**Kick-off: colour-measuring collaborative robot**

Print shops still read colour charts by hand, patch by patch. They need a six-axis collaborative arm with a spectral measuring head that stops above each patch while staff work beside it. Plan for 1,000 a year.

- Payload 5 kg at the tool flange, reach 850 mm, joint speed 100°/s.
- Base and wrist joints turn at least 300° each way.
- Return to a patch within ±0.1 mm.
- Charts up to 420 × 330 mm lie on our 5 mm holder board, from 352 to 682 mm ahead of the base axis. Every patch must be readable, with the head at least 3 mm clear of the print.
- Read 400 to 700 nm, lit at 45° and viewed square.
- At most 20 kg without the holder. Foot within 150 × 200 mm, connectors apart.
- The table has slot 8 profiles at 50 mm pitch, with 4.5 mm lips and M6 nuts.
- Tool face to ISO 9409-1-50-4-M6, with power and signals for other tools, and a status light and teach button close by.
- Our existing cabinet gives 48 V at 10 A continuously and 15 A for 3 s, two 24 V rails and CAN. Typical draw is 230 W. The head also needs 24 V and USB from the cabinet.
- The arm must hold its load when power fails, stop on contact with a person, and make a category 1 stop (IEC 60204-1) from a button on the table.
- Room at 10 to 35 °C with paper dust; the machine is to reach IP54.

We machine, assemble and test in house. Established suppliers cover sheet metal, forging, extrusion, all common casting and moulding methods, printed parts, springs, circuit boards, cable sets, heat treatment and coatings.

The designer's answer:

**From the chart to the links**

Two load cases set the arm: 5 kg held level at 850 mm, and the head folded back over the chart's near edge. I place the wrist's first axis 120 mm from the tool axis, which leaves 730 mm for upper arm and forearm.

Equal links of 365 mm put the payload 485 mm from the elbow, and that joint then needs about 43 N m. Links of 400 and 330 mm cut the lever to 450 mm and the torque to about 40. Going further, to 450 and 280, would force the head to turn aside for the near edge: with the head pointing outward, 4 mm above the print, the wrist axis lies 152 mm from the shoulder axis, and those links can't come closer than 170. With 400 and 330 the elbow folds to 159°, so I give it ±160°. The links lie side by side, so they clear each other when folded.

**One joint, three sizes**

The payload alone asks the shoulder for 5 × 9.81 × 0.85 = 42 N m. The arm's estimated own mass, with a 0.8 kg head carried on top of the 5 kg, brings this to 87.

A planetary gear with 3 arcmin of play would let the tool wander 0.7 mm at full reach, so I choose strain wave gears of 100:1. A 1.25 N m frameless motor gives 1.25 × 100 × 0.7 = 87 N m at an assumed 70% efficiency, and turns at 1,667 rpm for 100°/s. That serves J1 and J2. J3 gets a 0.62 N m motor and 43 N m. The wrists share a 0.25 N m motor.

At J4 the payload's lever is √(120² + 88²) = 149 mm. That makes 7.3 N m, and about 11 with wrist and head. A size 14 gear is rated for 10, so J4 takes a size 17 in the same case. J5 and J6 keep size 14.

Each joint is a cartridge, 89, 76 or 62 mm in diameter, that slides into its housing from the seam. It holds motor, gear, crossed roller bearing, brake, encoder and drive board. It can be run and zeroed on the bench, which motors built straight into the castings would not allow. Its cases are turned from 6061, because their pilots keep gear and rotor in line; the rotor shaft is 42CrMo4.

The J1 bearing allows 560 N m of tilt against J2's 204 N m peak. The brakes act on the motor shafts: 1.5 N m × 100 = 150 N m at the shoulder against 87, 70 against 40 at the elbow, and 30 against 11 at J4. A second encoder track on each output resolves 19 bits, or 0.01 mm at 850 mm.

**Links that open and still resist twist**

Each link is screwed to the joint before it, from inside, so it needs an opening. An open trough is weak in twist. With 4 mm walls and 120 mm of developed width, its torsion constant is 120 × 4³ / 3 = 2,560 mm⁴. In the two long links I therefore cast a deck under the cover. In the upper arm it arches 30 mm into the cover and encloses about 3,500 mm², which raises the constant to some 800,000 mm⁴ in the arched length.

The six housings are A356, gravity die cast with sand cores and then milled. A thousand sets a year justify the dies, and the cores form the hollow necks. Milling them from solid would turn most of each block into chips.

Five ABS covers close the openings on foam strips squeezed from 1.5 to 1 mm. ABS grows more than aluminium: 448 mm between end screws × 70 × 10⁻⁶ × 25 K = 0.8 mm on the upper arm. The long covers' slots allow 1 mm along their metal sleeves. The sleeves' flanges, though, have only 0.8 mm of play in the screw wells. That leaves nothing for moulding tolerance, so slots, flanges and wells must grow.

The shoulder is an elbow, and a straight driver can't reach all of its screws if they stand upright. A turned hub goes on J1 first. Eight M5 screws then join the shoulder to it, five of them leaning 25° toward the cover opening. At peak the most loaded one takes 4 × 204 / (8 × 0.062) = 1.6 kN, against about 5 kN of preload. Of J1's own 204 N m their friction holds about 175, at a coefficient of 0.15, and the 6 mm dowel the rest.

Below, the pedestal stands on an 8 mm steel plate. Its four M6 bolts sit 100 mm apart across the slots, which is two pitches.

**A head beside the flange**

Hung centrally, the head would bury the flange screws inside its case. I let the lid carry a tongue instead, with the head's middle 79 mm from the tool axis. The four M6 screws then stay outside the case. The price is 0.8 × 9.81 × 0.079 = 0.6 N m on J6, which is rated for 10.

Case and lid are milled from 6061, so the optical seats and the lid's seat come from the same machining. A turned carrier sets the spectrometer above a ring of lamps. The lamp board's face is 10.9 mm above the print and its lamps lie on a 20 mm circle, which gives 42.5°; the lamps' own height brings the light nearer to 45°. The bought spectrometer covers 380 to 780 nm. A close-up camera beside it finds the chart.

**Wires through the joints and round them**

Power and CAN run from board to board through hollow shafts, 15 mm in bore up to J3 and 7 mm in the wrists. At the cabinet's limit the common return carries 15 + 0.7 + 1.4 = 17.1 A, or 5.7 A in each of three contacts.

The head's two cables, for 24 V and USB, are 4 mm each. Side by side they need 8 mm and would not pass the wrist bores even without the bus. They run outside, with free lengths of 370, 410 and 425 mm over J6, J5 and J4, 415 over the elbow and 695 over shoulder and base. Straps and tie mounts part the loops.

The tool flange holds a small board and a socket for other tools. The last cap carries the light ring and teach button. A separate box on the table holds the stop button, with two opening contacts.

Assembly runs upward from the pedestal: cartridge in, its bus plugged, next link on and screwed down through the opening. The base plate shuts the pedestal once the first board is plugged. The covers follow the last joint, then the head and its cables. For service, whatever covers the joint's plugs and the next link's screws comes off first, then the next link, and the joint leaves by its seam.

**Against the brief**

The model that follows still lacks the changes called for here, above all the new cable loops, and they hold up its release.

- Reach: met, 850 mm. Payload: to be tested. With 5 kg centred 850 mm from the shoulder axis, J2 uses its whole 87 N m rating and J3 uses 40 of 43, so a load whose centre stands further out must be lighter; the wrist can turn the flange face itself out to 879 mm. If the gears fall short of the assumed 70%, J2 needs a stronger motor, and below about 65% J3 does too.
- Speed: to be tested. All six joints at rated torque and 100°/s would draw 15 A, which the cabinet gives for 3 s only, so the controller must hold longer moves to 10 A.
- Travel: the joints turn ±360° at base and wrists, but near those ends the head's outer cables go past their usual bend and twist, so with the head on this isn't met yet and is to be tested. No joint has a hard stop, so the controller limits each to its travel. The inner bus twists up to a full turn each way in its tubes, and needs a life test.
- ±0.1 mm: to be tested.
- Chart: met by geometry, with the elbow about 1° inside its limit at the near edge. The 4 mm gap leaves 1 mm above the required 3 for the arm's sag and the board's flatness, still to be worked out.
- Spectral range: met by the spectrometer, to be tested with its lamps. Light angle and square view: to be tested.
- Mass: met, estimated at 16.4 kg of 20. Foot: met, 127 × 160 mm within 150 × 200.
- Table and tool interfaces: met. The table bolts reach 20 − 1.6 − 8 − 4.5 = 5.9 mm into their nuts; the tool face has four M6 on 50 mm, a 63 mm pilot and a 31.5 mm recess.
- 230 W typical: to be tested.
- Holding without power: met by the brake ratings, at least 1.7 times the loads above. Category 1 stop and contact sensing: to be tested. With no contact sensor, sensing must rely on motor current and both encoder tracks; the forces on a person are still to be worked out.
- 10 to 35 °C: to be tested for the motors' heat; the long covers need their larger slots and wells. The silicone bands can go slack by up to 0.7 mm in diameter on a warm arm; they carry nothing and stay caught in their rebates, but must be moulded smaller by at least that much.
- IP54: to be tested. Left bare, the pedestal's sole, the head's lid and the stop box's ends would be the doubtful places. The ends therefore close on 1 mm rubber gaskets. Sole and lid need a bead of sealant, not in the model yet, that leaves metal on metal but must be renewed after each opening.

The outer cables are my main compromise. Near the ends of travel they bend to an estimated 16 to 31 mm radius, where 40 is usual, and a full turn of J6 twists its loop beyond the usual limit. Chart reading keeps the wrists far from their ends, and only the near edge folds the elbow almost fully, but a program that winds the wrists fully in every cycle would wear the cables early. The lowest loop also hangs only about 15 mm above the head's underside. The loops over base and wrists must be laid anew as loose coils round the joints' axes, which wind up instead of twisting, so that the cables keep a 40 mm radius and their twist limit at 300° each way and stay above the head's underside. Their turns and lengths are still to be worked out, and their room beside the folded upper arm to be checked; J2 can bear their weight, as its 87 N m count the head on top of the 5 kg, though the rated load includes it, and this leaves 0.8 × 9.81 × 0.85 = 6.7 N m. In the castings I expect a shrink void of about 450 mm³ above one foot screw and two smaller ones in the forearm. Feeders or chills must be added there before the dies are cut, and the result is to be checked on first castings.

design.py (build123d, millimetres) builds the pieces and their assembly, and ends with product, the parts list, where each made piece names the folder of its shop programs. Part 1 of 4:

FILE: design.py
"""Six-axis collaborative arm, 5 kg and 850 mm, with a spectral colour-measuring head."""

import functools
import math
from dataclasses import dataclass, replace

from build123d import *


# ---------------------------------------------------------------- axes
SHOULDER_HEIGHT, UPPER_LENGTH, FORE_LENGTH = 240, 400, 330
WRIST_OFFSET, WRIST_LENGTH, FLANGE_FACE = 135, 120, 88
UPPER_OFFSET = 102  # from the J1 plane to the upper arm's rim at J2
POSE = (-72.9, 12.8, 131.1, -53, -1.8, 21.5)
TRAVEL = (360, 180, 160, 360, 360, 360)  # each way from the stretched arm
RATIO, SPEED, PAYLOAD = 100, 100, 5

# ---------------------------------------------------------------- fits
STOCK = 1  # on cast faces that are machined
LEAD = 0.3  # lead-in chamfers
SLIP = 0.04  # pilots and bonded seats, taken off the shaft
BREAK = 0.3  # cut edges that a hand meets
PIN_TRAVEL = 2  # of a dowel along its slot
PIN_ZONE = 0.02  # position tolerance of dowel holes that lie beside a pilot
TIGHT = 0.01  # bearing journals
SNUG = 0.01  # the pilots that centre a gear set, taken off the shaft
TRACK = 0.04  # a seal's track under its nominal size, so that a bearing passes without scoring it
BOND = 0.02  # round the locating bearing, for its retaining compound
SEAM, SEAM_FOAM = 0.6, 0.9  # between two links, and the free thickness of the seal in it
PITCH = {2: 0.4, 2.5: 0.45, 3: 0.5, 4: 0.7, 5: 0.8, 6: 1, 8: 1.25}
CLEAR = {2: 2.4, 2.5: 2.8, 3: 3.4, 4: 4.5, 5: 5.5, 6: 6.6, 8: 9}
CAP_HEAD = {2: (3.8, 1.5), 2.5: (4.5, 2), 3: (5.5, 2.5), 4: (7, 3), 5: (8.5, 4), 6: (10, 5), 8: (13, 6)}  # ISO 4762: head, key


# ---------------------------------------------------------------- joint cartridges
@dataclass(frozen=True)
class Bearing:
    bearing: str
    shaft: float
    race: float
    width: float


@dataclass(frozen=True)
class Tail(Bearing):
    """The rotor's bearings, and what sits on and behind its shaft; the two larger joint sizes share it."""
    name: str
    seal: tuple  # outside, width
    spring: tuple  # the wave washer behind the rear bearing: bore, strip, free height, N as fitted
    tube: float
    steady: Bearing  # carries the tube's rear end, beside the encoder
    v_ring: tuple  # on the tube: height of its section, fitted width
    board: float
    posts: float  # circle of the board's screws
    screw: float
    bush: tuple  # in the board: hole, bore
    sockets: tuple  # of the bus, each side of the bush: x of pin 1, y of the middle
    pins: tuple  # of the sockets in and out; they differ where the board fuses what it passes on
    phases: tuple  # the motor's socket: x and y of its middle pin
    bridge: tuple  # x and y of its middle, pitch of its three legs, length of a switch
    clip: float  # degrees by which the bus's clip is turned, so that its loop passes the housing's ledge
    grip: float  # bore of clip and grommet
    shim: float  # outside of the DIN 988 rings that set the encoder's air gap
    stay: tuple  # the tail plate's screws: length, depth of their threads

    rows = property(lambda t: [(pins / 2 - 1) * SOCKET_PITCH for pins in t.pins])
    loop = property(lambda t: (t.grip / 2 + CLIP_WALL + CLIP_W / 2, t.grip / 2 + CLIP_WALL))  # of the clip, beside and above its screw's seat
    bore = property(lambda t: t.steady.shaft - 2)  # of the tube
    spigot = property(lambda t: t.tube + 2)  # of the output bearing, in the cup
    tracks = property(lambda t: t.steady.race + WINDOW_D + 3)  # circle between the encoder's two rings


@dataclass(frozen=True)
class Size:
    """A joint cartridge along z: z = 0 seats on the housing's ledge and the output looks up."""
    name: int
    wave: int  # strain wave size
    tail: Tail
    d: float
    circle: float  # of the through screws
    screw: tuple  # thread, length into the housing, length of the ties
    key: tuple  # the dowels beside them: length, depth in the housing
    layers: tuple  # case flange, adapter plate, circular spline, gear case, output bearing
    pilot: float
    motor: tuple  # outside, stack, end winding, stator bore, rotor bore, N m
    case: float
    bell: float  # outside of the tail plate
    brake_size: tuple  # outside, length, bolt circle, screw length, N m, W
    stays: float  # circle of the tail plate's screws
    boss: tuple  # of the cup: diameter, height, bolt circle, thread, screw length
    nose: float  # inner ring of the output bearing
    rollers: tuple  # diameter, tilting moment allowed in N m
    output: tuple  # bolt circle, thread, screw length, dowel, its length
    floor: float  # of the link that it carries
    torque: tuple  # rated, peak

    plate = property(lambda s: s.layers[0])
    spline = property(lambda s: sum(s.layers[:2]))
    gear = property(lambda s: sum(s.layers[:3]))
    roller = property(lambda s: sum(s.layers[:4]))
    heads = property(lambda s: sum(s.layers) - s.screw[0])
    face = property(lambda s: sum(s.layers) + NOSE)
    seal = property(lambda s: s.spline - 1 - s.tail.seal[1])
    front = property(lambda s: s.seal - AIR - s.tail.width)
    stack = property(lambda s: s.front - 1 - s.motor[2] - s.motor[1])
    wall = property(lambda s: s.stack - s.motor[2] - 2)
    back = property(lambda s: s.wall - s.tail.width - 2)
    brake = property(lambda s: s.back - s.brake_size[1])
    hub = property(lambda s: s.brake - AIR)  # of the motor's encoder ring
    rings = property(lambda s: s.hub - HUB_L - AIR - RING_T)
    steady = property(lambda s: s.rings - AIR - s.tail.steady.width)
    board = property(lambda s: s.steady - SPACER)
    pitch = property(lambda s: s.wave * 2.54)
    ledge = property(lambda s: s.screw[1] - s.heads + 2.5)  # thickness of the housing's ledge
    leads = property(lambda s: s.brake_size[0] + LEAD_HOLE)  # circle of the motor's leads
    ties = property(lambda s: s.d - 2 * s.screw[0])  # their circle
    skirt = property(lambda s: s.bell - 2 * SKIRT)  # bore of the tail plate, on the motor case's pilot


NOSE, PILOT, LIP, SKIRT, CLAMP_T, BOARD_T, LEAD_HOLE = 2, 1.5, 2.5, 1, 3, 1.6, 4.5
CAM_LEAD, GAP_SHIM, SHIM_SEAT, COLLAR, GRIP_L = 0.8, 0.7, 1, 3.5, 2
AIR, HUB_L, RING_T, WINDOW_D, SPACER, STUD, FLOAT, PIN_PROUD = 0.5, 3.5, 2, 10, 3, 4, 0.3, 4
BIG_TAIL = Tail("6805", 25, 37, 7, "large", seal=(32, 4), tube=19, steady=Bearing("6703", 17, 23, 4), v_ring=(4, 6), board=62, posts=55, screw=2.5,
                bush=(15.9, 12.7), sockets=(-8, 15.25), pins=(8, 8), phases=(-19, 15.5), bridge=(-21.25, 0, 6.25, 7.5), clip=75, grip=4, shim=24, stay=(30, 5),
                spring=(30.5, 0.5, 2.1, 70))
SMALL_TAIL = Tail("6802", 15, 24, 5, "small", seal=(21, 3), tube=10, steady=Bearing("679", 9, 14, 3), v_ring=(3, 4.5), board=50, posts=44, screw=2,
                  bush=(9.5, 6.4), sockets=(-9.25, 11.5), pins=(6, 4), phases=(-16, 12), bridge=(-18, -2.75, 4.25, 4.5), clip=45, grip=3.2, shim=15, stay=(25, 8),
                  spring=(19.6, 0.3, 1.8, 25))
GRIPS = (*[BIG_TAIL] * 3, *[SMALL_TAIL] * 2, replace(SMALL_TAIL, name="fine", grip=2))  # clip and grommet of each joint: only four fine wires go on to the tool
LARGE = Size(25, 25, BIG_TAIL, d=89, circle=81, screw=(4, 65, 55), key=(35, 7), layers=(7, 7, 10, 21, 14.5), pilot=70, motor=(70, 18, 5, 51, 40, 1.25), case=74, bell=74,
             brake_size=(58, 15, 52, 16, 1.5, 8), stays=66, boss=(40, 5, 30, 4, 16), nose=66, rollers=(5, 560), output=(50, 5, 16, 4, 10), floor=7, torque=(87, 204))
MEDIUM = Size(20, 20, BIG_TAIL, d=76, circle=70, screw=(3, 60, 50), key=(30, 6), layers=(6, 7, 8, 19, 13.5), pilot=60, motor=(60, 13, 4.5, 43, 33, 0.62), case=64, bell=63,
              brake_size=(50, 15, 44, 16, 0.7, 6), stays=56, boss=(34, 4, 27, 3, 12), nose=56, rollers=(4, 280), output=(43, 4, 12, 4, 10), floor=6, torque=(43, 107))
SMALL = Size(14, 14, SMALL_TAIL, d=62, circle=57.4, screw=(2.5, 40, 35), key=(24, 5), layers=(5, 4, 6, 15, 8), pilot=50, motor=(50, 8, 4, 35, 26, 0.25), case=52, bell=52,
             brake_size=(37, 10, 31, 12, 0.3, 4), stays=44, boss=(23, 3, 17, 2.5, 10), nose=46, rollers=(2.5, 125), output=(40, 3, 8, 3, 8), floor=4.5, torque=(10, 36))
FIRST_WRIST = replace(SMALL, wave=17, torque=(17, 43))  # the next gear set in the same case, as J4 carries the load on the longest lever
SOCKET_MOUTH = (12.9, 3.5)  # Molex Nano-Fit 105314: from pin 1, above the board
SOCKET_PITCH, SOCKET_PEGS = 2.5, (9.68, 7.18, 1.7)  # Molex Nano-Fit: from pin 1 on 105314 and on 105313, hole
MOTOR_PINS = (3.5, 1.9)  # Amass MR30: pitch, hole
TIE_ANGLES = (45, 135, 225, 315)
MOUNT_ANGLES = (15, 75, 105, 165, 195, 255, 285, 345)
KEY_ANGLES = (90, 240)  # uneven, so that a cartridge goes in one way only
OUTPUT_ANGLES = tuple(22.5 + 45 * k for k in range(8))
CUP_ANGLES, SHIM_T = tuple(range(0, 360, 45)), 0.2
STAY_ANGLES, BRAKE_ANGLES, POST_ANGLES = (30, 150, 270), (90, 210, 330), (0, 110, 250)
MOTOR_LEAD_ANGLE, BRAKE_LEAD_ANGLE, MOTOR_NOTCH, BRAKE_NOTCH = 220, 65, 9, 5
J1_LEDGE, J2_LEDGE, J3_LEDGE, J4_LEDGE, J5_LEDGE, J6_LEDGE = 82.5, 35.5, 24.5, 60, 42.5, 29.5  # along each housing's axis
CLOCKING = (90, 0, 180, 180, 90, 0)  # of each cartridge in its housing


# ---------------------------------------------------------------- links
@dataclass(frozen=True)
class End:
    """One end of a link that lies along x; its joint necks point to +z and its cover to -z."""
    x: float
    mid: float  # z of the widest line
    half: float  # half width there
    back: float  # depth on the cover's side
    front: float
    full: float  # of the cover's section: 2 is an ellipse
    rim: float  # z at which the cover meets the casting
    flare: float = 0  # of the rounded end beyond its neck
    neck: float = 0  # radius at the seam; 0 if the link ends square
    seam: float = 0
    blend: float = 0


@dataclass(frozen=True)
class Link:
    a: End
    b: End
    wall: float
    wells: tuple  # x, y of the cover's screws
    flutes: tuple  # from x, to x, degrees from the crown at both ends, depth
    cover_end: float = 0  # x at which a short cover ends
    wrap: tuple = ()  # x, z to which it reaches round the dome
    deck: tuple = ()  # the cast wall that shuts the section under the cover: from x, to x, rise of its arch
    eyes: tuple = ()  # where that wall runs on to both joints: the diameters that it leaves open round them


def paired(*points):
    return tuple((x, y * side) for x, y in points for side in (1, -1))


BIG_R, ELBOW_R, WRIST_R = 48.5, 42, 33.5
SHOULDER = Link(End(0, 0, BIG_R, 49, 38, 2.3, -10, 2.5, BIG_R, 60, 5), End(97, 0, BIG_R, BIG_R, BIG_R, 2, -10), 5,
                paired((-27, 32), (36, 39)), tuple((-52, 36, a, 0.8 * a, 0.8) for a in (-36, -18, 0, 18, 36)), 49)
UPPER = Link(End(0, 0, BIG_R, 52, 30, 2.4, 0, 8, BIG_R, 42, 11), End(UPPER_LENGTH, -11, ELBOW_R, 50, 33, 2.5, -11, 1, ELBOW_R, 52, 24), 4,
             paired((0, 41), (134, 39.5), (268, 38), (400, 36.5)) + ((-48, 0),),
             ((-40, 170, -14, -10, 0.8), (-42, 150, 0, 4, 0.8), (-42, 130, 14, 15, 0.6), (-40, 415, 25, 32, 0.9), (-36, 418, 39, 44, 0.8),
              (-40, 415, -27, -32, 0.9), (-36, 418, -40, -44, 0.8), (270, 440, -14, -18, 0.7), (290, 442, -1, -5, 0.7)), deck=(45, 352, 30),
             eyes=(LARGE.nose, MEDIUM.case + 6))
FORE = Link(End(0, 10, 44, 40, 36, 2, -2, 3, ELBOW_R, 50, 6), End(FORE_LENGTH, 27, 34.5, 35, 32, 2.4, 15, 2, WRIST_R, 73, 14), 3.5,
            paired((0, 36), (110, 33), (220, 30), (300, 27)),
            tuple((-30, 350, a, 0.9 * a, 0.7) for a in (-34, -17, 0, 17, 34)), deck=(40, 290, 0))
WRIST = Link(End(0, 0, 32, 34, WRIST_R, 2, -0.5, -0.3, WRIST_R, 62, 12), End(68, 0, WRIST_R, WRIST_R, WRIST_R, 2, -0.5), 3.5,
             paired((-15.5, 21.5)), tuple((-44, to, a, 0.95 * a, 0.9) for a, to in ((-28, 24), (-14, 36), (0, 44), (14, 36), (28, 24))), 35, (-20, 24))
COVER_WALL, FLUTE_R, FLUTE_W = 2.5, 26, 15
SHUT_OFF = 3  # degrees by which a short cover's edge leans where it runs along the mould's pull
COVER_GAP, GASKET = 1, (2, 1.5)  # from each cover's edge to its casting, and the width and free thickness of the foam strip in it
COVER_SCREW, WELL_D, WELL_FLOOR, BOSS_D, POST_D, POST_FLAT = 2.5, 6.2, 2, 8, 9, 2.8
SLEEVES = {2.5: (3.6, 5.4), 2: (3, 4)}  # by thread: shank and flange of the metal sleeves that take the cover screws' load and locate the covers
SLEEVE_FLANGE, SLEEVE_SEAT, SLEEVE_PLAY = 0.4, 1.5, 0.2
COVER_SLOT = 4.6  # the long covers shrink and grow along their sleeves
GATE_POST, POST_H, CLIP_W, CLIP_WALL, CLIP_FOOT = 14, 2, 6, 1.4, 1.6
ARCH_RUN_OUT = 20  # over which the legs of a deck's arch slope down into it
CLIP_PLACES, GATE_PLACE = (0.08, 0.42, 0.85), 0.5  # along a deck
TICK = (5.5, 1, 0.4)  # the zero marks beside the seams: length, width, depth
BAND_W, TEE_BAND_W, BAND_T = 8.5, 7, 1.2
STRAP_W, STRAP_T, LEAD_D, STOP_LEAD_D = 9, 1.2, 4, 5
PLUG_TAILS, FORK_DROOP = (32, 58), 10  # the head's leads from their plugs to the braid; degrees by which the braid turns down
WRIST_LOOPS, ELBOW_LOOP, BASE_LOOP = (370, 410, 425), 415, 695  # their free lengths over J6, J5 and J4, over J3, and over J2 and J1
MOUNT_PAD, MOUNT_BRIDGE, MOUNT_SLOT = (19, 1.8), (10, 6, 5), (5, 1.6)  # self-adhesive tie mounts
WRIST_MOUNT, NECK_MOUNT, PEDESTAL_MOUNT = (65, 37, -5), (105, 51, 135), (75, 75, 35)  # on the far sides: degrees round the housing, z, degrees of lean
UPPER_STRAPS, FORE_STRAP = (106, 305), 208

# last wrist: z is J6 and points to the flange, its neck points along +x to J5
TEE_R, TEE_WALL, TEE_TOP, TEE_END, TEE_BLEND = 34, 3.5, -39, 54, 8
CAP_TOP, CAP_EDGE, CAP_WALL, APRON, APRON_END = -53, 6, 2, 152, 24  # the apron in degrees
CAP_WELLS, CAP_SCREW, CAP_FLOOR = paired((18, 17)), 2, 1.5  # under the light ring
PEG_CIRCLE, PEG_ANGLES, PEG = 59, (135, 225), (2, 4)  # two ribs in the apron end in pegs, which stand in the ledge: diameter, length
LIGHT_RING, LIGHT_PLAY, BUTTON_D, CAP_ROOF = (55, 44, 2), 0.2, 12, 3
LIGHT_CIRCLE, LIGHT_WINDOW = sum(LIGHT_RING[:2]) / 2, (4, 56)  # four windows under the ring: width, degrees
RING_BOARD, RING_BOARD_Z, RING_SCREWS = (58, 13), CAP_TOP + 7, paired((7, 13)) + ((-15, 0),)

# ISO 9409-1-50-4-M6
TOOL_D, TOOL_PILOT, TOOL_STEP, TOOL_CIRCLE, TOOL_RECESS, TOOL_DOWEL = 67, 63, 5, 50, (31.5, 6), 6
TOOL_ROOM, TOOL_BOARD_D, TOOL_PAD, TOOL_SOCKET = (31, 11.3), 30, 0.3, (32, 74.5)

# ---------------------------------------------------------------- base
PLATE, PLATE_CORNER, PLATE_BOLTS = (120, 160, 8), 4, paired((50, 69), (-50, 69))  # two pitches of the table's slots
TABLE_BOLT, WASHER_T = 20, 1.6  # 5.9 into the nuts of a slot 8 profile, whose lips are 4.5 thick
TABLE_FACE = TABLE_BOLT - WASHER_T - PLATE[2]  # above their tips
FOOT_SCREWS, FOOT_SEAT, SCALLOP_D, SCALLOP_CAST = paired((45, 45), (-45, 45)), 12.5, 14, 25.5  # cast down to this height, then counterbored
FOOT_CORE = (5.5, 6.8)  # die pins core the foot screws' holes, which are drilled out: at the sole and at the seat
FOOT_DOWELS, FOOT_PIN = ((55, 0), (-55, 0)), 4  # the first stands in a hole of the pedestal, the second in a slot
PEDESTAL_WALL, PEDESTAL_TOP = 5, SHOULDER_HEIGHT - SHOULDER.b.x - SEAM
PEDESTAL_CORE = (84, 72)  # the cartridge's bore as cast, at the ledge and at the mouth: the wall thickens toward its feeders
PEDESTAL_ROWS = ((-3, 63.6, 73.6), (25, 62.6, 72.6), (38, 59.2, 66.2), (57, 55.5, 59.3), (81, 52.5, 54.2), (111, 50.2, 50.7), (146, 48.4, 48.4))  # z, flat, corner
BASE_SOCKET, BASE_THREAD, ARM_PLUG = (61.5, 16), (20, 1.5, 7), (23, 28, 64)  # y and z; diameter, pitch, length; M23 coupling, diameter, length
EARTH, EARTH_LUG, EARTH_WASHER = (22, 50, 11), 0.8, 0.5  # seat of the earth screw in the pedestal, and the ring terminal and lock washer on it
HUB_D, HUB_T, HUB_BORE, HUB_FLANGE = 82, 16, 30, (40, 8)  # the flange is the shoulder's: bore, thickness
HUB_CIRCLE, HUB_SCREW, HUB_GRIP, HUB_SPOT = 62, (5, 16), 6, 1.5  # eight screws, evenly spaced on the joint face; grip: from there to their heads
HUB_BOLTS = ((0, (45, 90, 135)), (25, (180, 225, 270, 315, 360)))  # lean, places: a straight driver reaches them all through the cap's opening at 90 degrees
HUB_DOWELS, HUB_PIN = (70, (200,)), (6, 16)  # the hub's outside centres the shoulder, and one dowel clocks it

# ---------------------------------------------------------------- measuring head: z up from the case's underside
HEAD, HEAD_CORNER, HEAD_REACH = (170, 90, 48), 7, 79  # reach: from J6 to its middle
LID_T, LID_EDGE, TONGUE_W, TONGUE_BLEND, CASE_EDGE = 6, 3, 68, 5.5, 1
LID_PILOT, LID_POCKET, LID_SKIN, CASE_SCREW_SEAT, ANGLED_PLUG = 2, (158, 62, 12), 2, 20.5, (15, 20)
HEAD_WALL, HEAD_FLOOR, HEAD_REBATE, POCKET_CORNER = 3, 2.5, 2, 22
LID_RELIEF = 0.2  # over the case's rim: the lid seats in the rebate alone, where its screws pull
CASE_RIM = HEAD[2] - LID_RELIEF
HEAD_SCREWS = paired((78.5, 38.5), (-78.5, 38.5))
WINDOW, APERTURE, CAMERA_X = (28, 1), 24, -52
CARRIER, CARRIER_ROOM, CARRIER_CIRCLE, LENS = (62, 15), (46, 6), 54, (10, 4)
LAMP_BOARD, LAMP_CIRCLE, LAMP_HOLES, LAMP_WIRES, LAMP_WAY = (44, 8), 20, ((0, 18), (0, -18)), (18, 0), 10
MONITOR_X, MONITOR_CELL = -13.5, (12, 5)  # a blind pocket over the lamp board, shut by it: diameter, depth
SPECTROMETER, SPECTROMETER_HOLES = (26, 36, 22), ((0, 26), (0, -26))
CAMERA, CAMERA_HOLES = (32, 40, 26), ((CAMERA_X, 17), (CAMERA_X, -17))
HEAD_BOARD, HEAD_BOARD_X, HEAD_BOARD_HOLES, HEAD_PILLAR = (36, 60), 53, paired((14, 26), (-14, 26)), 12
HEAD_SOCKETS = ((12, 28), (-12, 28))  # y, z in the far end

# ---------------------------------------------------------------- on the table
STOP_AT, STOP_BODY, STOP_WALL, STOP_END, STOP_FOOT, STOP_LIFT = (-166, -38), (46, 48, 44), 2, 3.5, (19, 3.6), 3
STOP_PORTS = paired((19.5, 17.5), (-19.5, 17.5))
STOP_GASKET = 1  # under each end, within the length of the body
HOLDER_AT, HOLDER = (-13, -452), (505, 516, 5)
CHART_AT, CHART = (6, -517), (420, 330, 0.3)
SUPPLY_AT, SUPPLY = (-203.5, -223), (103, 46, 24)
SUPPLY_BUTTON, SUPPLY_LAMP, SUPPLY_PLUG = (-25, -9), (-25, 9), -28


# ================================================================ machined features
@dataclass(frozen=True)
class Seat:
    """A round pocket from top down to bottom, opened out from the diameter that was there."""
    d: float
    top: float
    bottom: float
    was: float = 0
    at: tuple = (0, 0)
    fit: bool = False  # H7
    lead: float = 0


@dataclass(frozen=True)
class Rebate:
    """A round step outside diameter d."""
    d: float
    top: float
    bottom: float
    at: tuple = (0, 0)


@dataclass(frozen=True)
class Holes:
    """Holes that go down from points (x, y, z), to depth at full diameter."""
    at: tuple
    d: float
    depth: float
    thread: float = 0  # tapped so deep; d is then the thread
    fine: float = 0  # pitch, if not coarse
    reamed: bool = False
    flat: bool = False  # counterbore or spot face
    sink: float = 0

    pitch = property(lambda h: h.fine or PITCH[h.d])
    drill = property(lambda h: h.d - h.pitch if h.thread else h.d - 0.2 * h.reamed)


@dataclass(frozen=True)
class PinSlot:
    """An H7 slot along x for a dowel that only clocks its piece."""
    at: tuple
    d: float
    top: float
    bottom: float


@dataclass(frozen=True)
class Mark:
    """A zero mark, engraved with a 90 degree point: it runs the way given, out over an edge at x, y."""
    at: tuple
    top: float
    way: tuple

    def along(self, distance):
        return Vector(*self.at, self.top - TICK[2]) + Vector(self.way) * distance


def polar(d, angles, z=0, at=(0, 0)):
    return tuple((at[0] + d / 2 * math.cos(math.radians(a)), at[1] + d / 2 * math.sin(math.radians(a)), z) for a in angles)


def behind(d, angles, z):
    """The same points as polar's, counted from the underside."""
    return polar(d, [-a for a in angles], -z)


def level(points, z):
    return tuple((p[0], p[1], z) for p in points)


def tapped(at, d, thread):
    return Holes(at, d, thread + 2 * PITCH[d], thread)


def countersunk(at, d, depth):
    return Holes(at, CLEAR[d], depth, sink=2.24 * d)


def revolved(*outline):
    """The solid of an outline of (diameter, z) about z."""
    return Solid.revolve(Face(Wire.make_polygon([(d / 2, 0, z) for d, z in outline])), 360, Axis.Z)


def ring(outside, inside, low, high):
    return revolved((inside, low), (outside, low), (outside, high), (inside, high))


def stepped(start, *steps, bore=False):
    """Outline of diameters that each run up to their z, with a lead-in at every outer corner."""
    way, points = -1 if bore else 1, []
    for k, (d, end) in enumerate(steps):
        ease = [min(LEAD, way * (d - steps[n][0]) / 4) if 0 <= n < len(steps) else LEAD for n in (k - 1, k + 1)]
        points += [(d - 2 * way * ease[0], start), (d, start + ease[0])] if ease[0] > 0 else [(d, start)]
        points += [(d, end - ease[1]), (d - 2 * way * ease[1], end)] if ease[1] > 0 else [(d, end)]
        start = end
    return points


def turned(outside, inside):
    return revolved(*outside, *inside[::-1])


def cutters(cut):
    if isinstance(cut, Seat):
        mouth = [(cut.d, cut.top - cut.lead), (cut.d + 2 * cut.lead + 0.2, cut.top + 0.1)] if cut.lead else [(cut.d, cut.top + 0.1)]
        return [Pos(*cut.at) * revolved((0, cut.bottom), (cut.d, cut.bottom), *mouth, (0, cut.top + 0.1))]
    if isinstance(cut, Rebate):
        return [Pos(*cut.at) * ring(cut.d + 12, cut.d, cut.bottom, cut.top + 2)]
    if isinstance(cut, PinSlot):
        with BuildSketch(Plane((*cut.at, cut.bottom))) as slot:
            SlotCenterToCenter(PIN_TRAVEL, cut.d)
        return [Solid.extrude(slot.sketch.face(), (0, 0, cut.top - cut.bottom + 0.1))]
    if isinstance(cut, Mark):
        start, side, up = cut.along(-TICK[0]), Vector(-cut.way[1], cut.way[0]), Vector(0, 0, 1)
        vee = Face(Wire.make_polygon([start, start + up + side, start + up - side]))
        return [Solid.extrude(vee, cut.along(AIR) - start) + Pos(start) * revolved((0, 0), (2, 1), (0, 1))]
    outline = [(0, -cut.depth - (0 if cut.flat else 0.18 * cut.drill)), (cut.drill, -cut.depth)]
    if cut.drill < cut.d:
        full = cut.thread or cut.depth - 0.6
        outline += [(cut.drill, -full), (cut.d, -full)]
    outline += [(cut.d, (cut.d - cut.sink) / 2), (cut.sink + 1, 0.5)] if cut.sink else [(cut.d, 0.5)]
    return [Pos(*p) * revolved(*outline, (0, 0.5)) for p in cut.at]


def machine(*sides):
    """Cuts the features of each side, a plane and its list, from the part being built."""
    for plane, cuts in sides:
        for cut in cuts:
            add([plane * c for c in cutters(cut)], mode=Mode.SUBTRACT)


TOP, UNDER = Plane.XY, Plane((0, 0, 0), (1, 0, 0), (0, 0, -1))
ALONG_X, AGAINST_X, ALONG_Y = Plane.YZ, Plane((0, 0, 0), (0, 1, 0), (-1, 0, 0)), Plane((0, 0, 0), (-1, 0, 0), (0, 1, 0))
UP = (Align.CENTER, Align.CENTER, Align.MIN)


# ================================================================ sculpted skins
def between(link, size, x):
    """A size of the link at x."""
    a, b = getattr(link.a, size), getattr(link.b, size)
    return a + (b - a) * min(max(x / (link.b.x - (0 if link.b.neck else BAND_W)), 0), 1)


def within(link, x, y, z, wall):
    """Whether a point lies inside the skin less wall: a tapered oval with rounded ends, blended into its necks."""
    end, along = (link.b, link.b.x - x) if link.b.neck and 2 * x > link.b.x else (link.a, x)
    half, z = between(link, "half", x) - wall, z - between(link, "mid", x)
    if z < 0:
        full = between(link, "full", x)
        return (math.hypot(min(along + end.flare, 0), y) / half) ** full + (z / (wall - between(link, "back", x))) ** full < 1
    rise = min(z / (end.seam - end.mid), 1) ** (1 if end.neck > end.half else 1.3)
    half += (end.neck - end.half) * rise * min(max(2 - along / end.neck, 0), 1)
    if abs(y) >= half:
        return False
    crown = math.sqrt(1 - (y / half) ** 2)
    if along < 0:
        return along > -half * crown - end.flare * (1 - rise)
    u, v = along - (end.neck - wall) * crown, z - (between(link, "front", x) - wall) * crown
    r = end.blend + wall + 0.4 * end.neck * (1 - crown)
    return min(u, v) < 0 or (max(u, v) < r and math.hypot(r - u, r - v) > r)


def on_skin(link, start, way, wall=0):
    """Where a line from inside meets the skin."""
    near, far, (x, y, z), (i, j, k) = 0, 130, tuple(start), tuple(way)
    for _ in range(24):
        mid = (near + far) / 2
        near, far = (mid, far) if within(link, x + i * mid, y + j * mid, z + k * mid, wall) else (near, mid)
    return start + way * near


def stations(link):
    """Point and direction of each section: they fan round the blends and stand evenly between them."""
    def fan(end, sign):
        corner = end.x + sign * end.neck
        depth = between(link, "mid", corner) + between(link, "front", corner)
        for k in range(-9, 10):
            run, turn = 60 * (k / 36 + 0.75 * (k / 9) ** 3), math.pi / 4 * (1 + math.sin(k * math.pi / 18))
            yield (Vector(corner + sign * (0.3 * end.blend + max(run, 0)), 0, depth + 0.3 * end.blend - min(run, 0)),
                   Vector(-sign * math.cos(turn), 0, -math.sin(turn)))

    first = list(fan(link.a, 1))
    if not link.b.neck:
        return first
    last = list(fan(link.b, -1))[::-1]
    span = last[0][0] - first[-1][0]
    count = round(span.length / 20)
    return first + [(first[-1][0] + span * (k / count), Vector(0, 0, -1)) for k in range(1, count)] + last


@functools.cache
def skin(link, wall=0):
    """The link's outer body, or with wall its room; the necks run on past their seams."""
    arches = []
    for point, way in stations(link):
        p, q = (on_skin(link, point + way * 30, way * side, wall) for side in (1, -1))
        rays = [(p - q) / 2 * math.cos(k * math.pi / 12) + Vector(0, link.a.half * math.sin(k * math.pi / 12), 0) for k in range(1, 12)]
        points = [p, *(on_skin(link, (p + q) / 2, ray.normalized(), wall) for ray in rays), q]
        ways = [Vector(0, side * (8 * points[i].Y - points[j].Y) / 6, 0) for i, j, side in ((1, 2, 1), (11, 10, -1))]
        arches.append(Edge.make_spline(points, ways, parameters=list(range(13)), scale=False))
    side = Shell.make_loft([Wire([arch]) for arch in arches]).face()
    return Solid(Shell([side, side.mirror(Plane.XZ), *(Face(Wire([arch, arch.mirror(Plane.XZ)])) for arch in (arches[0], arches[-1]))]))


def rim(link, x):
    return link.a.rim + (link.b.rim - link.a.rim) * x / link.b.x


def across(corners, reach, spread=180):
    """A prism along y from corners (x, z, radius); its two halves stand spread degrees apart, about -x."""
    with BuildPart() as prism:
        with BuildSketch(Plane.XZ) as outline:
            Polygon(*(c[:2] for c in corners), align=None)
            for x, z, radius in corners:
                if radius:
                    fillet(outline.vertices().sort_by_distance((x, z))[0], radius)
        for way in polar(2, (180 - spread / 2, 180 + spread / 2)):
            extrude(Plane.XZ * outline.sketch_local, reach, dir=way)
    return prism.part


def cover_zone(link, gap=0, reach=70):
    """The room in which the skin belongs to the cover; gap draws it back from the casting."""
    far, edge = link.b.x + reach, link.a.rim - gap
    if not link.cover_end:
        return across([(-reach, -reach, 0), (far, -reach, 0), (far, rim(link, far) - gap, 0), (-reach, rim(link, -reach) - gap, 0)], reach)
    lean = math.tan(math.radians(SHUT_OFF))
    corners = [(-reach, -reach, 0), (link.cover_end - gap + (reach + edge) * lean, -reach, 0), (link.cover_end - gap, edge, 9 - gap)]
    if not link.wrap:
        return across([*corners, (-reach, edge, 0)], reach)
    x, z = link.wrap
    return across([*corners, (x - gap, edge, 2 + gap), (x - gap - (z - link.a.rim) * lean, z - gap, 6 - gap), (-reach, z - gap, 0)], reach)


def groove(bottom, outward):
    """The cutter of a flute, from points on its bottom and the way out at each."""
    arcs = []
    for k, (point, out) in enumerate(zip(bottom, outward)):
        side = (bottom[min(k + 1, len(bottom) - 1)] - bottom[max(k - 1, 0)]).cross(out).normalized() * FLUTE_W / 2
        rise = out * FLUTE_W ** 2 / (8 * FLUTE_R)
        arcs.append(Edge.make_bezier(point + rise + side, point - rise, point + rise - side))
    hollow = Shell.make_loft([Wire([arc]) for arc in arcs]).face()
    lid = Face.make_surface_from_curves(*(rail if rail.is_forward else rail.reversed() for rail in hollow.edges().sort_by(SortBy.LENGTH)[2:]))
    return Solid(Shell([hollow, lid, *(Face(Wire([arc, Edge.make_line(arc @ 1, arc @ 0)])) for arc in (arcs[0], arcs[-1]))]))


def flute(link, start, stop, first, last, depth):
    """A shallow groove that wanders along the cover, follows its dome and fades at both ends."""
    def spot(x, angle):
        foot = min(max(x, 0), link.b.x)
        over, turn = (x - foot) / between(link, "half", x), math.radians(angle)
        way = Vector(math.sin(over) * math.cos(turn), math.sin(turn), -math.cos(over) * math.cos(turn))
        return on_skin(link, Vector(foot, 0, between(link, "mid", x)), way)

    bottom, outward = [], []
    for k in range(17):
        t = (k / 16 + 2 * math.sin(k * math.pi / 32) ** 2) / 3
        x, angle = start + (stop - start) * t, first + (last - first) * math.sin(t * math.pi / 2) ** 2
        outward.append((spot(x, angle + 1) - spot(x, angle - 1)).cross(spot(x + 1, angle) - spot(x - 1, angle)).normalized())
        bottom.append(spot(x, angle) + outward[-1] * ((depth + 0.5) * (2 * t - 1) ** 4 - depth))
    return groove(bottom, outward)


def well_frames(link):
    """On the rim at each of the cover's screws, x toward the wall."""
    return [Pos(x, y, rim(link, x)) * Rot(0, 0, math.degrees(math.atan2(y, min(x, 0)))) for x, y in link.wells]


@functools.cache
def cover_outside(link):
    """The cover's show side as a solid, with its flutes and screw wells."""
    with BuildPart() as well:
        add(revolved((0, -60), (WELL_D + 1.4, -60), (WELL_D, -WELL_FLOOR), (0, -WELL_FLOOR)))
        with BuildSketch(Plane.XY.offset(-WELL_FLOOR)):
            if link.deck:
                SlotOverall(COVER_SLOT, SLEEVES[COVER_SCREW][0] + SLEEVE_PLAY)
            else:
                Circle((SLEEVES[COVER_SCREW][0] + SLEEVE_PLAY) / 2)
        extrude(amount=WELL_FLOOR + SLEEVE_SEAT, taper=1)
    with BuildPart() as outside:
        add(skin(link))
        for sizes in link.flutes:
            add(flute(link, *sizes), mode=Mode.SUBTRACT)
        add([Pos(at.position) * well.part for at in well_frames(link)], mode=Mode.SUBTRACT)
    return outside.part


@functools.cache
def cover_room(link):
    with BuildPart() as post:
        with BuildSketch(Plane.XY.offset(-60)):
            SlotCenterPoint((1.5, 0), (0, 0), POST_D + 1.4)
        extrude(amount=61, taper=0.7)
    with BuildPart() as room:
        add(skin(link, COVER_WALL))
        add([at * post.part for at in well_frames(link)], mode=Mode.SUBTRACT)
    return room.part


def cover_reach(link):
    """The cover's edge leaves room for the gasket; inside that, the feet of its posts stand on the casting."""
    with BuildPart() as foot:
        with BuildSketch(Plane.XY.offset(-2 * COVER_GAP)):
            with Locations((POST_FLAT - BOSS_D / 2, 0)):
                Circle(BOSS_D / 2)
        extrude(amount=BOSS_D, taper=1)
    with BuildPart() as reach:
        add(cover_zone(link, COVER_GAP))
        add([at * foot.part & cover_zone(link) for at in well_frames(link)])
    return reach.part


def make_cover(link):
    with BuildPart() as cover:
        add(cover_outside(link))
        add(cover_reach(link), mode=Mode.INTERSECT)
        add(cover_room(link), mode=Mode.SUBTRACT)
    return cover.part


def make_gasket(outside, inside, zone):
    """A strip stuck along the casting's rim, at its free thickness: the cover squeezes it by a third."""
    with BuildPart() as gasket:
        add(outside)
        add(zone(0, 69) - zone(GASKET[1]), mode=Mode.INTERSECT)
        add(inside, mode=Mode.SUBTRACT)
    return gasket.part


def make_cover_gasket(link):
    def outline(wall):
        def on_rim_at(x, i, j):
            return on_skin(link, Vector(x, 0, rim(link, x)), Vector(i, j, rim(link, i) - link.a.rim), wall)

        near, far = ([on_rim_at(x, 0, side) for x in (-link.a.flare, 0, link.b.x / 2, link.b.x + link.b.flare)] for side in (1, -1))
        ends = [Edge.make_three_point_arc(near[k], on_rim_at(x, way, 0), far[k]) for k, x, way in ((0, 0, -1), (-1, link.b.x, 1))]
        return Wire([*ends, *(edge for side in (near, far) for edge in Wire.make_polygon(side, close=False).edges())])

    if link.cover_end:
        return make_gasket(skin(link, COVER_WALL - GASKET[0]), skin(link, COVER_WALL), functools.partial(cover_zone, link))
    with BuildPart() as gasket:  # the rim of a long cover is flat
        extrude(Face(outline(COVER_WALL - GASKET[0]), [outline(COVER_WALL)]), GASKET[1], dir=(0, 0, -1))
    return gasket.part


def make_sleeve(screw, floor):
    shank, flange = SLEEVES[screw]
    with BuildPart() as sleeve:
        add([ring(shank, screw + SLEEVE_PLAY, -SLEEVE_SEAT, floor), ring(flange, screw + SLEEVE_PLAY, floor, floor + SLEEVE_FLANGE)])
    return sleeve.part


# ================================================================ castings
def ledge(size, z, outside):
    """The ring that a cartridge is screwed to, as cast."""
    return ring(outside, size.case - 2 * STOCK, z - size.ledge, z + STOCK)


def floor(size, z, outside):
    """The wall that is screwed to a cartridge's output, as cast."""
    return ring(outside, size.output[0] - 4 * size.output[1], z - size.floor - STOCK, z + PILOT + STOCK)


def beyond(z, radius):
    """What lies past a seam and its stock."""
    return ring(2 * radius + 10, 0, z + STOCK, z + 75)


def housing_cuts(size, seam, z, radius, turn, at=(0, 0)):
    """Seam face, mouth, ledge, threads and dowel holes for a cartridge."""
    return [Seat(2 * radius + 12, seam + STOCK, seam, size.d - 8, at),
            Seat(size.d, seam, z, size.case - 4, at, fit=True, lead=0.5),
            Seat(size.case + 0.3, z, z - size.ledge - 0.5, size.case - 4, at),
            tapped(polar(size.circle, MOUNT_ANGLES, z, at), size.screw[0], size.ledge + 1.5),
            Holes(polar(size.circle, [turn + a for a in KEY_ANGLES], z, at), size.screw[0], size.ledge + 0.5, reamed=True)]


def socket_cuts(size, seam, z, radius):
    """Seam face, running clearance, pilot, dowel and screw holes for a cartridge's output."""
    circle, thread, _, pin, _ = size.output
    return [Seat(2 * radius + 12, seam + STOCK, seam - SEAM, size.d - 8),
            Seat(size.d + 1, seam - SEAM, z + PILOT, size.tail.tube, lead=0.5),
            Seat(size.nose, z + PILOT, z, size.tail.tube, fit=True, lead=LEAD),
            Holes(polar(circle, OUTPUT_ANGLES, z), CLEAR[thread], size.floor + 2),
            Holes(polar(circle, [0], z), pin, size.floor + 3, reamed=True)]


def spot_faces(size, z):
    """Seats of the output screws' heads, from the cover's side."""
    return Holes(polar(size.output[0], OUTPUT_ANGLES, size.floor + STOCK - z), CAP_HEAD[size.output[1]][0] + 1, STOCK, flat=True)


def cover_seats(link):
    """On the rim at each of the cover's screws, counted from the underside."""
    return tuple((x, -y, -rim(link, x)) for x, y in link.wells)


def sleeve_cuts(at, screw):
    return [Holes(at, SLEEVES[screw][0] + SLEEVE_PLAY / 2, SLEEVE_SEAT, flat=True), tapped(at, screw, screw + 5)]


def cover_threads(link):
    return sleeve_cuts(cover_seats(link), COVER_SCREW)


def cover_bosses(link):
    """Lugs on the wall for the cover's screws."""
    with BuildPart() as lug:
        with BuildSketch(Plane.XY.offset(-3)):
            SlotCenterPoint((7, 0), (0, 0), BOSS_D)
        extrude(amount=14)
    return [at * lug.part for at in well_frames(link)]


def on_rim(link, x):
    return Plane((x, 0, rim(link, x)), (0, 1, 0), (1, 0, 0))


def arch(link, wall=0):
    """The part of a deck that rises into the cover, between the cover's posts; with wall, its room."""
    start, stop, rise = link.deck
    with BuildPart() as vault:
        for x in (start - ARCH_RUN_OUT - wall, stop + ARCH_RUN_OUT + wall):
            with BuildSketch(on_rim(link, x)):
                RectangleRounded(2 * (between(link, "half", x) - 1.5 * POST_D - wall), 2 * (rise - wall), 2 * rise / 3 - wall)
        loft()
        for x, way in ((start, -1), (stop, 1)):
            if wall:  # beyond the crown the deck ties the legs together
                corners = (wall, 0), (2 * ARCH_RUN_OUT, 0), (2 * ARCH_RUN_OUT, rise), (wall, rise)
            else:
                corners = (-ARCH_RUN_OUT, -2 * rise), (2 * ARCH_RUN_OUT, -2 * rise), (2 * ARCH_RUN_OUT, rise)
            add(across([(x + way * u, rim(link, x + way * u) + v, 0) for u, v in corners], link.a.half), mode=Mode.SUBTRACT)
    return vault.part


def deck(link):
    """Makes a closed box of the link, against twist and side load."""
    joints = link.a.x, link.b.x
    with BuildPart() as slab:
        for x in joints if link.eyes else link.deck[:2]:
            with BuildSketch(on_rim(link, x)):
                Rectangle(2 * link.a.half + 4, 2 * link.wall)
        loft()
        if link.deck[2]:
            add(arch(link) & Pos(0, 0, link.wall / 2) * cover_zone(link))
            add(arch(link, link.wall), mode=Mode.SUBTRACT)
        for x, eye in zip(joints, link.eyes):
            with Locations((x, 0)):
                Hole(eye / 2)
    return slab.part


def deck_seat(link, share):
    start, stop, rise = link.deck
    x = round(start + share * (stop - start))
    return x, 0, rim(link, x) - rise - POST_H


def clip_seats(link):
    return [deck_seat(link, share) for share in CLIP_PLACES]


def deck_posts(link):
    """For the cable clips and the ingate."""
    return [Pos(*deck_seat(link, share)) * ring(GATE_POST if share == GATE_PLACE else BOSS_D, 0, -STOCK, POST_H + link.wall / 2) for share in (*CLIP_PLACES, GATE_PLACE)]


def clip_cuts(link):
    seats, (middle, _, low) = clip_seats(link), deck_seat(link, GATE_PLACE)
    return [Seat(GATE_POST + 8, 14 - low, -low, at=(middle, 0)), Holes(tuple((x, 0, STOCK - z) for x, _, z in seats), BOSS_D + 2, STOCK, flat=True),
            tapped(tuple((x, 0, -z) for x, _, z in seats), COVER_SCREW, 7)]


def tick(start, stop, out):
    """The cutter of a zero mark, from two points on the skin and the way out of it."""
    start, way, (_, width, depth) = Vector(start), Vector(stop) - Vector(start), TICK
    return Solid.make_cylinder(width / 2, way.length + 2 * STOCK, Plane(start + Vector(out) * (width / 2 - depth), z_dir=way))


def marked(link, side, *marks):
    """A link's skin with zero marks cast on one side; each is given on the middle plane, by its end (x, z) and the way that it runs."""
    out = Vector(0, side, 0)
    with BuildPart() as outside:
        add(skin(link))
        for (x, z), way in marks:
            add(tick(*(on_skin(link, Vector(x, 0, z) - way.direction * back, out) for back in (TICK[0], 0)), out), mode=Mode.SUBTRACT)
    return outside.part


def neck_marks(*ends):
    return [((end.x, end.seam), Axis.Z) for end in ends]


HUB_SEAT = SHOULDER_HEIGHT - J1_LEDGE - LARGE.face - HUB_T
UPPER_FLOOR = UPPER_OFFSET - J2_LEDGE - LARGE.face
FORE_FLOOR = UPPER_OFFSET - J3_LEDGE - MEDIUM.face
WRIST_FLOOR = WRIST_OFFSET - J4_LEDGE - SMALL.face
TEE_FLOOR, TEE_SEAM = WRIST_LENGTH - J5_LEDGE - SMALL.face, WRIST_LENGTH - WRIST.b.x


def hub_sides(plane, face, cuts):
    """The upright and the leaning screws of the turret, each as a side; cuts is given their points at any height above the joint face."""
    def side(lean, angles):
        tilt = Rot(-lean, 0, 0)
        crossings = [Plane(tilt).to_local_coords(p) for p in polar(HUB_CIRCLE, angles, face)]
        return Plane(plane.location * tilt), cuts(lambda height: tuple((p.X, p.Y, round(p.Z + height, 3)) for p in crossings))

    return [side(*bolts) for bolts in HUB_BOLTS]


def pedestal_section(z, flat, corner, wall=0):
    """A square with bulging sides and round corners."""
    def point(k):
        c, s = math.cos(k * math.pi / 24), math.sin(k * math.pi / 24)
        square = ((c ** 6 + s ** 6) ** (-1 / 6) - 1) / (2 ** (1 / 3) - 1)
        return Vector(c, s) * (flat + (corner - flat) * square - wall) + Vector(0, 0, z)

    return Wire([Edge.make_spline([point(k) for k in range(15, 63)], periodic=True, parameters=list(range(49)))])


def pedestal_outside():
    with BuildPart() as scallop:
        with BuildSketch():
            SlotCenterPoint((8, 0), (0, 0), SCALLOP_D + 0.1)
        extrude(amount=85, taper=-1.2)
        fillet(scallop.edges().group_by(Axis.Z)[0], SCALLOP_D / 2 - 0.5)
    with BuildPart() as outside:
        add(Solid.make_loft([pedestal_section(*row) for row in PEDESTAL_ROWS[:2]]))
        add(Solid.make_loft([pedestal_section(*row) for row in PEDESTAL_ROWS[1:]]))
        add([Pos(x, y, SCALLOP_CAST) * Rot(0, 0, math.degrees(math.atan2(y, x))) * scallop.part for x, y in FOOT_SCREWS], mode=Mode.SUBTRACT)
        with Locations(*level(FOOT_SCREWS, FOOT_SEAT + STOCK)):
            Cone(SCALLOP_D / 2 - 2, SCALLOP_D / 2 - STOCK, 20, align=UP, mode=Mode.SUBTRACT)
        with Locations(*level(FOOT_SCREWS, -4)):
            Cone(FOOT_CORE[0] / 2, FOOT_CORE[1] / 2, FOOT_SEAT + 6, align=UP, mode=Mode.SUBTRACT)
        add(tick((-BIG_R - 0.3, 0, PEDESTAL_TOP - TICK[0]), (-BIG_R, 0, PEDESTAL_TOP), (-1, 0, 0)), mode=Mode.SUBTRACT)
    return outside.part


def pedestal_room():
    with BuildPart() as room:
        add(Solid.make_loft([pedestal_section(z, flat, corner, PEDESTAL_WALL) for z, flat, corner in ((-8, 63, 73), (12, 62.6, 72), *PEDESTAL_ROWS[2:-1], (150, 48.2, 48.2))]))
        add(ledge(LARGE, J1_LEDGE, 130), mode=Mode.SUBTRACT)
        low, high = PEDESTAL_CORE
        add(revolved((low, J1_LEDGE), (130, J1_LEDGE), (130, 155), (high, 155), (high, PEDESTAL_TOP - STOCK)), mode=Mode.SUBTRACT)
        with BuildSketch(Plane.XY.offset(-10)):
            for x, y in FOOT_SCREWS:
                SlotCenterPoint((1.2 * x, 1.2 * y), (x, y), SCALLOP_D + 9)
        extrude(amount=J1_LEDGE + 5, mode=Mode.SUBTRACT)
        with Locations(*level(FOOT_DOWELS, -10)):
            Cylinder(6, 22, align=UP, mode=Mode.SUBTRACT)
        with BuildSketch(Plane.XY.offset(EARTH[2] - STOCK)):
            SlotCenterPoint((EARTH[0], EARTH[1] + 6), EARTH[:2], 10)
        extrude(amount=13, mode=Mode.SUBTRACT)
    return room.part


def pedestal_openings():
    return [ring(160, 0, -25, -STOCK), beyond(PEDESTAL_TOP, BIG_R)]


PEDESTAL_CUTS = [
    (UNDER, [Seat(156, STOCK, 0, 90), Holes(level(FOOT_SCREWS, 0), CLEAR[8], FOOT_SEAT + 2),
             Holes(level(FOOT_DOWELS[:1], 0), FOOT_PIN, 8, reamed=True), PinSlot(FOOT_DOWELS[1], FOOT_PIN, 0, -PIN_PROUD - 1),
             Holes(((EARTH[0], -EARTH[1], STOCK - EARTH[2]),), 11, STOCK, flat=True), tapped(((EARTH[0], -EARTH[1], -EARTH[2]),), 4, 8)]),
    (TOP, [*housing_cuts(LARGE, PEDESTAL_TOP, J1_LEDGE, BIG_R, CLOCKING[0]), Holes(level(FOOT_SCREWS, SCALLOP_CAST + 7), SCALLOP_D, SCALLOP_CAST + 7 - FOOT_SEAT, flat=True)]),
    (ALONG_Y, [Seat(30, BASE_SOCKET[0] + 2.5, BASE_SOCKET[0], at=(0, BASE_SOCKET[1])), Holes(((0, BASE_SOCKET[1], BASE_SOCKET[0]),), BASE_THREAD[0], 11, 8, fine=BASE_THREAD[1])])]


def shoulder_outside():
    return marked(SHOULDER, -1, ((SHOULDER.b.x - BAND_W, 0), Axis.X), ((0, SHOULDER.a.seam - BAND_W), Axis.Z))


def shoulder_room():
    with BuildPart() as room:
        add(skin(SHOULDER, SHOULDER.wall))
        add(ledge(LARGE, J2_LEDGE, 2 * BIG_R - 1), mode=Mode.SUBTRACT)
        add(ring(2 * BIG_R - 1, LARGE.d - 3, J2_LEDGE, 70), mode=Mode.SUBTRACT)
        bore, top, seat = HUB_FLANGE[0], HUB_SEAT - HUB_FLANGE[1], HUB_SEAT + STOCK
        add(ALONG_X * revolved((bore, top), (110, top), (110, 110), (HUB_D - 2 * STOCK, 110), (HUB_D - 2 * STOCK, seat), (bore, seat)), mode=Mode.SUBTRACT)
        add(cover_bosses(SHOULDER), mode=Mode.SUBTRACT)
    return room.part


def elbow_openings(link, gap=0):
    return [cover_zone(link), beyond(link.a.seam - gap, link.a.neck), ALONG_X * beyond(link.b.x, link.b.half)]


BAND_SEAT = 2 * (BIG_R - BAND_T)

SHOULDER_CUTS = [
    (TOP, [*housing_cuts(LARGE, SHOULDER.a.seam, J2_LEDGE, BIG_R, CLOCKING[1]), Rebate(BAND_SEAT, SHOULDER.a.seam, SHOULDER.a.seam - BAND_W)]),
    (ALONG_X, [Seat(2 * BIG_R + 12, SHOULDER.b.x + STOCK, SHOULDER.b.x, HUB_D - 10), Seat(HUB_D, SHOULDER.b.x, HUB_SEAT, HUB_FLANGE[0] - 2, fit=True, lead=0.5),
               Rebate(BAND_SEAT, SHOULDER.b.x, SHOULDER.b.x - BAND_W), Holes(behind(*HUB_DOWELS, -HUB_SEAT), HUB_PIN[0], HUB_FLANGE[1] + 2, reamed=True)]),
    (UNDER, cover_threads(SHOULDER)),
    *hub_sides(AGAINST_X, -HUB_SEAT, lambda at: [Holes(at(2 * HUB_GRIP), 2 * HUB_SCREW[0], HUB_GRIP, flat=True), Holes(at(HUB_GRIP), CLEAR[HUB_SCREW[0]], HUB_GRIP + 2)])]


def upper_arm_room():
    with BuildPart() as room:
        add(skin(UPPER, UPPER.wall))
        add(floor(LARGE, UPPER_FLOOR, 2 * BIG_R + 2), mode=Mode.SUBTRACT)
        add(ring(2 * BIG_R + 2, LARGE.d - 3, UPPER_FLOOR, 60), mode=Mode.SUBTRACT)
        add(Pos(-UPPER.a.flare, 0) * ring(2 * BIG_R - 2, 0, -5, 60) - ring(LARGE.d + 2, 0, -9, 70), mode=Mode.SUBTRACT)
        add(Pos(UPPER_LENGTH, 0) * ledge(MEDIUM, J3_LEDGE, 2 * ELBOW_R + 2), mode=Mode.SUBTRACT)
        add(Pos(UPPER_LENGTH, 0) * ring(2 * ELBOW_R + 2, MEDIUM.d - 3, J3_LEDGE, 70), mode=Mode.SUBTRACT)
        add(deck(UPPER), mode=Mode.SUBTRACT)
        add(deck_posts(UPPER), mode=Mode.SUBTRACT)
        add(cover_bosses(UPPER), mode=Mode.SUBTRACT)
    return room.part


def arm_openings(link):
    proud = [floor(LARGE, UPPER_FLOOR, 70), arch(link)] if link is UPPER else []  # of the rim
    return [cover_zone(link).cut(*proud, *deck_posts(link)), beyond(link.a.seam - SEAM, link.a.neck), Pos(link.b.x, 0) * beyond(link.b.seam, link.b.neck)]


UPPER_CUTS = [
    (TOP, [*socket_cuts(LARGE, UPPER.a.seam, UPPER_FLOOR, BIG_R), *housing_cuts(MEDIUM, UPPER.b.seam, J3_LEDGE, ELBOW_R, CLOCKING[2], (UPPER_LENGTH, 0))]),
    (UNDER, [spot_faces(LARGE, UPPER_FLOOR), *clip_cuts(UPPER), *cover_threads(UPPER)])]


def forearm_room():
    with BuildPart() as room:
        add(skin(FORE, FORE.wall))
        add(floor(MEDIUM, FORE_FLOOR, 2 * ELBOW_R + 3), mode=Mode.SUBTRACT)
        add(ring(2 * ELBOW_R + 3, MEDIUM.d - 2, FORE_FLOOR, 70), mode=Mode.SUBTRACT)
        add(Pos(FORE_LENGTH, 0) * ledge(SMALL, J4_LEDGE, 2 * WRIST_R + 4), mode=Mode.SUBTRACT)
        add(Pos(FORE_LENGTH, 0) * ring(2 * WRIST_R + 4, SMALL.d - 5, J4_LEDGE, 90), mode=Mode.SUBTRACT)
        add(deck(FORE), mode=Mode.SUBTRACT)
        add(deck_posts(FORE), mode=Mode.SUBTRACT)
        add(cover_bosses(FORE), mode=Mode.SUBTRACT)
    return room.part


FORE_CUTS = [
    (TOP, [*socket_cuts(MEDIUM, FORE.a.seam, FORE_FLOOR, ELBOW_R), *housing_cuts(SMALL, FORE.b.seam, J4_LEDGE, WRIST_R, CLOCKING[3], (FORE_LENGTH, 0))]),
    (UNDER, [spot_faces(MEDIUM, FORE_FLOOR), *clip_cuts(FORE), *cover_threads(FORE)])]


def wrist_outside():
    return marked(WRIST, -1, *neck_marks(WRIST.a))


def wrist_room():
    with BuildPart() as room:
        add(skin(WRIST, WRIST.wall))
        add(floor(SMALL, WRIST_FLOOR, 2 * WRIST_R + 14), mode=Mode.SUBTRACT)
        add(ALONG_X * ledge(SMALL, J5_LEDGE, 2 * WRIST_R + 6), mode=Mode.SUBTRACT)
        add(cover_bosses(WRIST), mode=Mode.SUBTRACT)
    return room.part


WRIST_CUTS = [
    (TOP, [*socket_cuts(SMALL, WRIST.a.seam, WRIST_FLOOR, WRIST_R), Mark((WRIST.b.x, 0), WRIST_R, (1, 0))]),
    (ALONG_X, housing_cuts(SMALL, WRIST.b.x, J5_LEDGE, WRIST_R, CLOCKING[4])),
    (UNDER, [spot_faces(SMALL, WRIST_FLOOR), *cover_threads(WRIST)])]


def tee(wall=0):
    """The last wrist's body: a barrel along J6 with a neck blended on."""
    with BuildPart() as body:
        add(Rot(0, 0, 180) * ring(2 * (TEE_R - wall), 0, -60 - wall, 70 + wall))
        add(ALONG_X * revolved((0, 0), (2 * (WRIST_R - wall) - 2, 0), (2 * (WRIST_R - wall) + 0.4, TEE_SEAM + 10 + wall), (0, TEE_SEAM + 10 + wall)))
        fillet(body.edges().filter_by(GeomType.BSPLINE), TEE_BLEND + wall)
    return body.part


def tee_outside():
    band, seam = TEE_END - TEE_BAND_W, TEE_SEAM - SEAM
    with BuildPart() as outside:
        add(tee())
        add(tick((0, -TEE_R, band - TICK[0]), (0, -TEE_R, band), (0, -1, 0)), mode=Mode.SUBTRACT)
        add([tick((seam - TICK[0], side * WRIST_R, 0), (seam, side * WRIST_R, 0), (0, side, 0)) for side in (1, -1)], mode=Mode.SUBTRACT)
    return outside.part


def cap_zone(gap=0, reach=70):
    edge, far = TEE_TOP - gap, 2 * reach
    corners = [(-far, -far, 0), (far, -far, 0), (far, edge, 0), (0.6 - gap, edge, 9 + gap), (-0.6 - gap, APRON_END - gap, 9 - gap), (-far, APRON_END - gap, 0)]
    return across(corners, far, APRON) & Solid.make_box(far, far, far, Plane((-reach, -reach, -reach)))


def tee_room():
    with BuildPart() as room:
        add(tee(TEE_WALL))
        add(ALONG_X * floor(SMALL, TEE_FLOOR, 2 * WRIST_R + 14), mode=Mode.SUBTRACT)
        add(ledge(SMALL, J6_LEDGE, 2 * TEE_R), mode=Mode.SUBTRACT)
        add(ring(2 * TEE_R, SMALL.d - 2 * STOCK, J6_LEDGE, 65), mode=Mode.SUBTRACT)
        with BuildSketch(Plane.XY.offset(TEE_TOP - 3)):
            for x, y in CAP_WELLS:
                SlotCenterPoint((1.5 * x, 1.5 * y), (x, y), 7)
        extrude(amount=12, mode=Mode.SUBTRACT)
    return room.part


def tee_openings():
    return [cap_zone() - ring(SMALL.d + 0.8, SMALL.case - 2 * STOCK, J6_LEDGE - SMALL.ledge, J6_LEDGE), beyond(TEE_END, TEE_R), ALONG_X * beyond(TEE_SEAM - SEAM, WRIST_R)]


TEE_CUTS = [
    (TOP, [*housing_cuts(SMALL, TEE_END, J6_LEDGE, TEE_R, CLOCKING[5]), Rebate(2 * (TEE_R - BAND_T), TEE_END, TEE_END - TEE_BAND_W)]),
    (ALONG_X, [*socket_cuts(SMALL, TEE_SEAM, TEE_FLOOR, WRIST_R), Mark((0, TEE_END - TEE_BAND_W), TEE_R, (0, 1))]),
    (AGAINST_X, [spot_faces(SMALL, TEE_FLOOR)]),
    (UNDER, [*sleeve_cuts(level(CAP_WELLS, -TEE_TOP), CAP_SCREW), Holes(behind(PEG_CIRCLE, PEG_ANGLES, J6_LEDGE - SMALL.ledge), PEG[0] + 0.1, PEG[1] + 0.5)])]

CASTINGS = {  # outside, room, openings
    "pedestal": lambda: (pedestal_outside(), pedestal_room(), pedestal_openings()),
    "shoulder": lambda: (shoulder_outside(), shoulder_room(), elbow_openings(SHOULDER)),
    "upper_arm": lambda: (marked(UPPER, -1, *neck_marks(UPPER.a, UPPER.b)), upper_arm_room(), arm_openings(UPPER)),
    "forearm": lambda: (marked(FORE, 1, *neck_marks(FORE.a, FORE.b)), forearm_room(), arm_openings(FORE)),
    "wrist_elbow": lambda: (wrist_outside(), wrist_room(), elbow_openings(WRIST, SEAM)),
    "wrist_tee": lambda: (tee_outside(), tee_room(), tee_openings())}


def housing(name, sides):
    outside, room, openings = CASTINGS[name]()
    with BuildPart() as casting:
        add(outside)
        for hollow in (*openings, room):
            add(hollow, mode=Mode.SUBTRACT)
        machine(*sides)
    return casting.part


def make_pedestal():
    return housing("pedestal", PEDESTAL_CUTS)


def make_shoulder():
    return housing("shoulder", SHOULDER_CUTS)


def make_upper_arm():
    return housing("upper_arm", UPPER_CUTS)


def make_forearm():
    return housing("forearm", FORE_CUTS)


def make_wrist_elbow():
    return housing("wrist_elbow", WRIST_CUTS)


def make_wrist_tee():
    return housing("wrist_tee", TEE_CUTS)


# ================================================================ last cap, bands and straps
def cap_radius(z):
    return TEE_R + 0.3 + (z - APRON_END) / 100  # draft


@functools.cache
def cap_outside():
    with BuildPart() as outside:
        add(revolved((0, CAP_TOP), (2 * cap_radius(CAP_TOP), CAP_TOP), (2 * cap_radius(40), 40), (0, 40)))
        fillet(outside.edges().filter_by(GeomType.CIRCLE).sort_by(Axis.Z)[0], CAP_EDGE - 0.5)
        for angle, start, stop in ((-39, -36, 14), (-24, -28, 16), (-8, -34, 18), (8, -34, 18), (24, -28, 16), (39, -36, 14)):
            path = [(start, -0.3, 0), ((start + stop) / 2, 0.45, 0), (stop, -0.3, angle / 8)]
            outward = [Vector(polar(2, [180 + angle + drift])[0]) for _, _, drift in path]
            add(groove([out * (cap_radius(z) - depth) + Vector(0, 0, z) for (z, depth, _), out in zip(path, outward)], outward), mode=Mode.SUBTRACT)
        add(ring(LIGHT_RING[0], LIGHT_RING[1], CAP_TOP - 1, CAP_TOP + LIGHT_RING[2] - 0.4), mode=Mode.SUBTRACT)
        add(ring(BUTTON_D - 1.7, 0, CAP_TOP - 1, CAP_TOP + 6), mode=Mode.SUBTRACT)
        with BuildSketch(Plane.XY.offset(CAP_TOP)):
            for middle in range(0, 360, 90):
                SlotArc(Edge.make_circle(LIGHT_CIRCLE / 2, start_angle=middle - LIGHT_WINDOW[1] / 2, end_angle=middle + LIGHT_WINDOW[1] / 2), LIGHT_WINDOW[0])
        extrude(amount=2 * CAP_ROOF, mode=Mode.SUBTRACT)
        with Locations((LIGHT_RING[1] / 2, 0, CAP_TOP)):  # a blade gets under the ring here
            Box(3, 4, LIGHT_RING[2] - 0.4, align=UP, mode=Mode.SUBTRACT)
        with Locations(*CAP_WELLS):
            hole, seat = SLEEVES[CAP_SCREW][0] + SLEEVE_PLAY, TEE_TOP - CAP_FLOOR
            add(revolved((0, CAP_TOP), (4.5, CAP_TOP), (4.2, seat), (hole, seat), (hole, TEE_TOP + 1), (0, TEE_TOP + 1)), mode=Mode.SUBTRACT)
    return outside.part
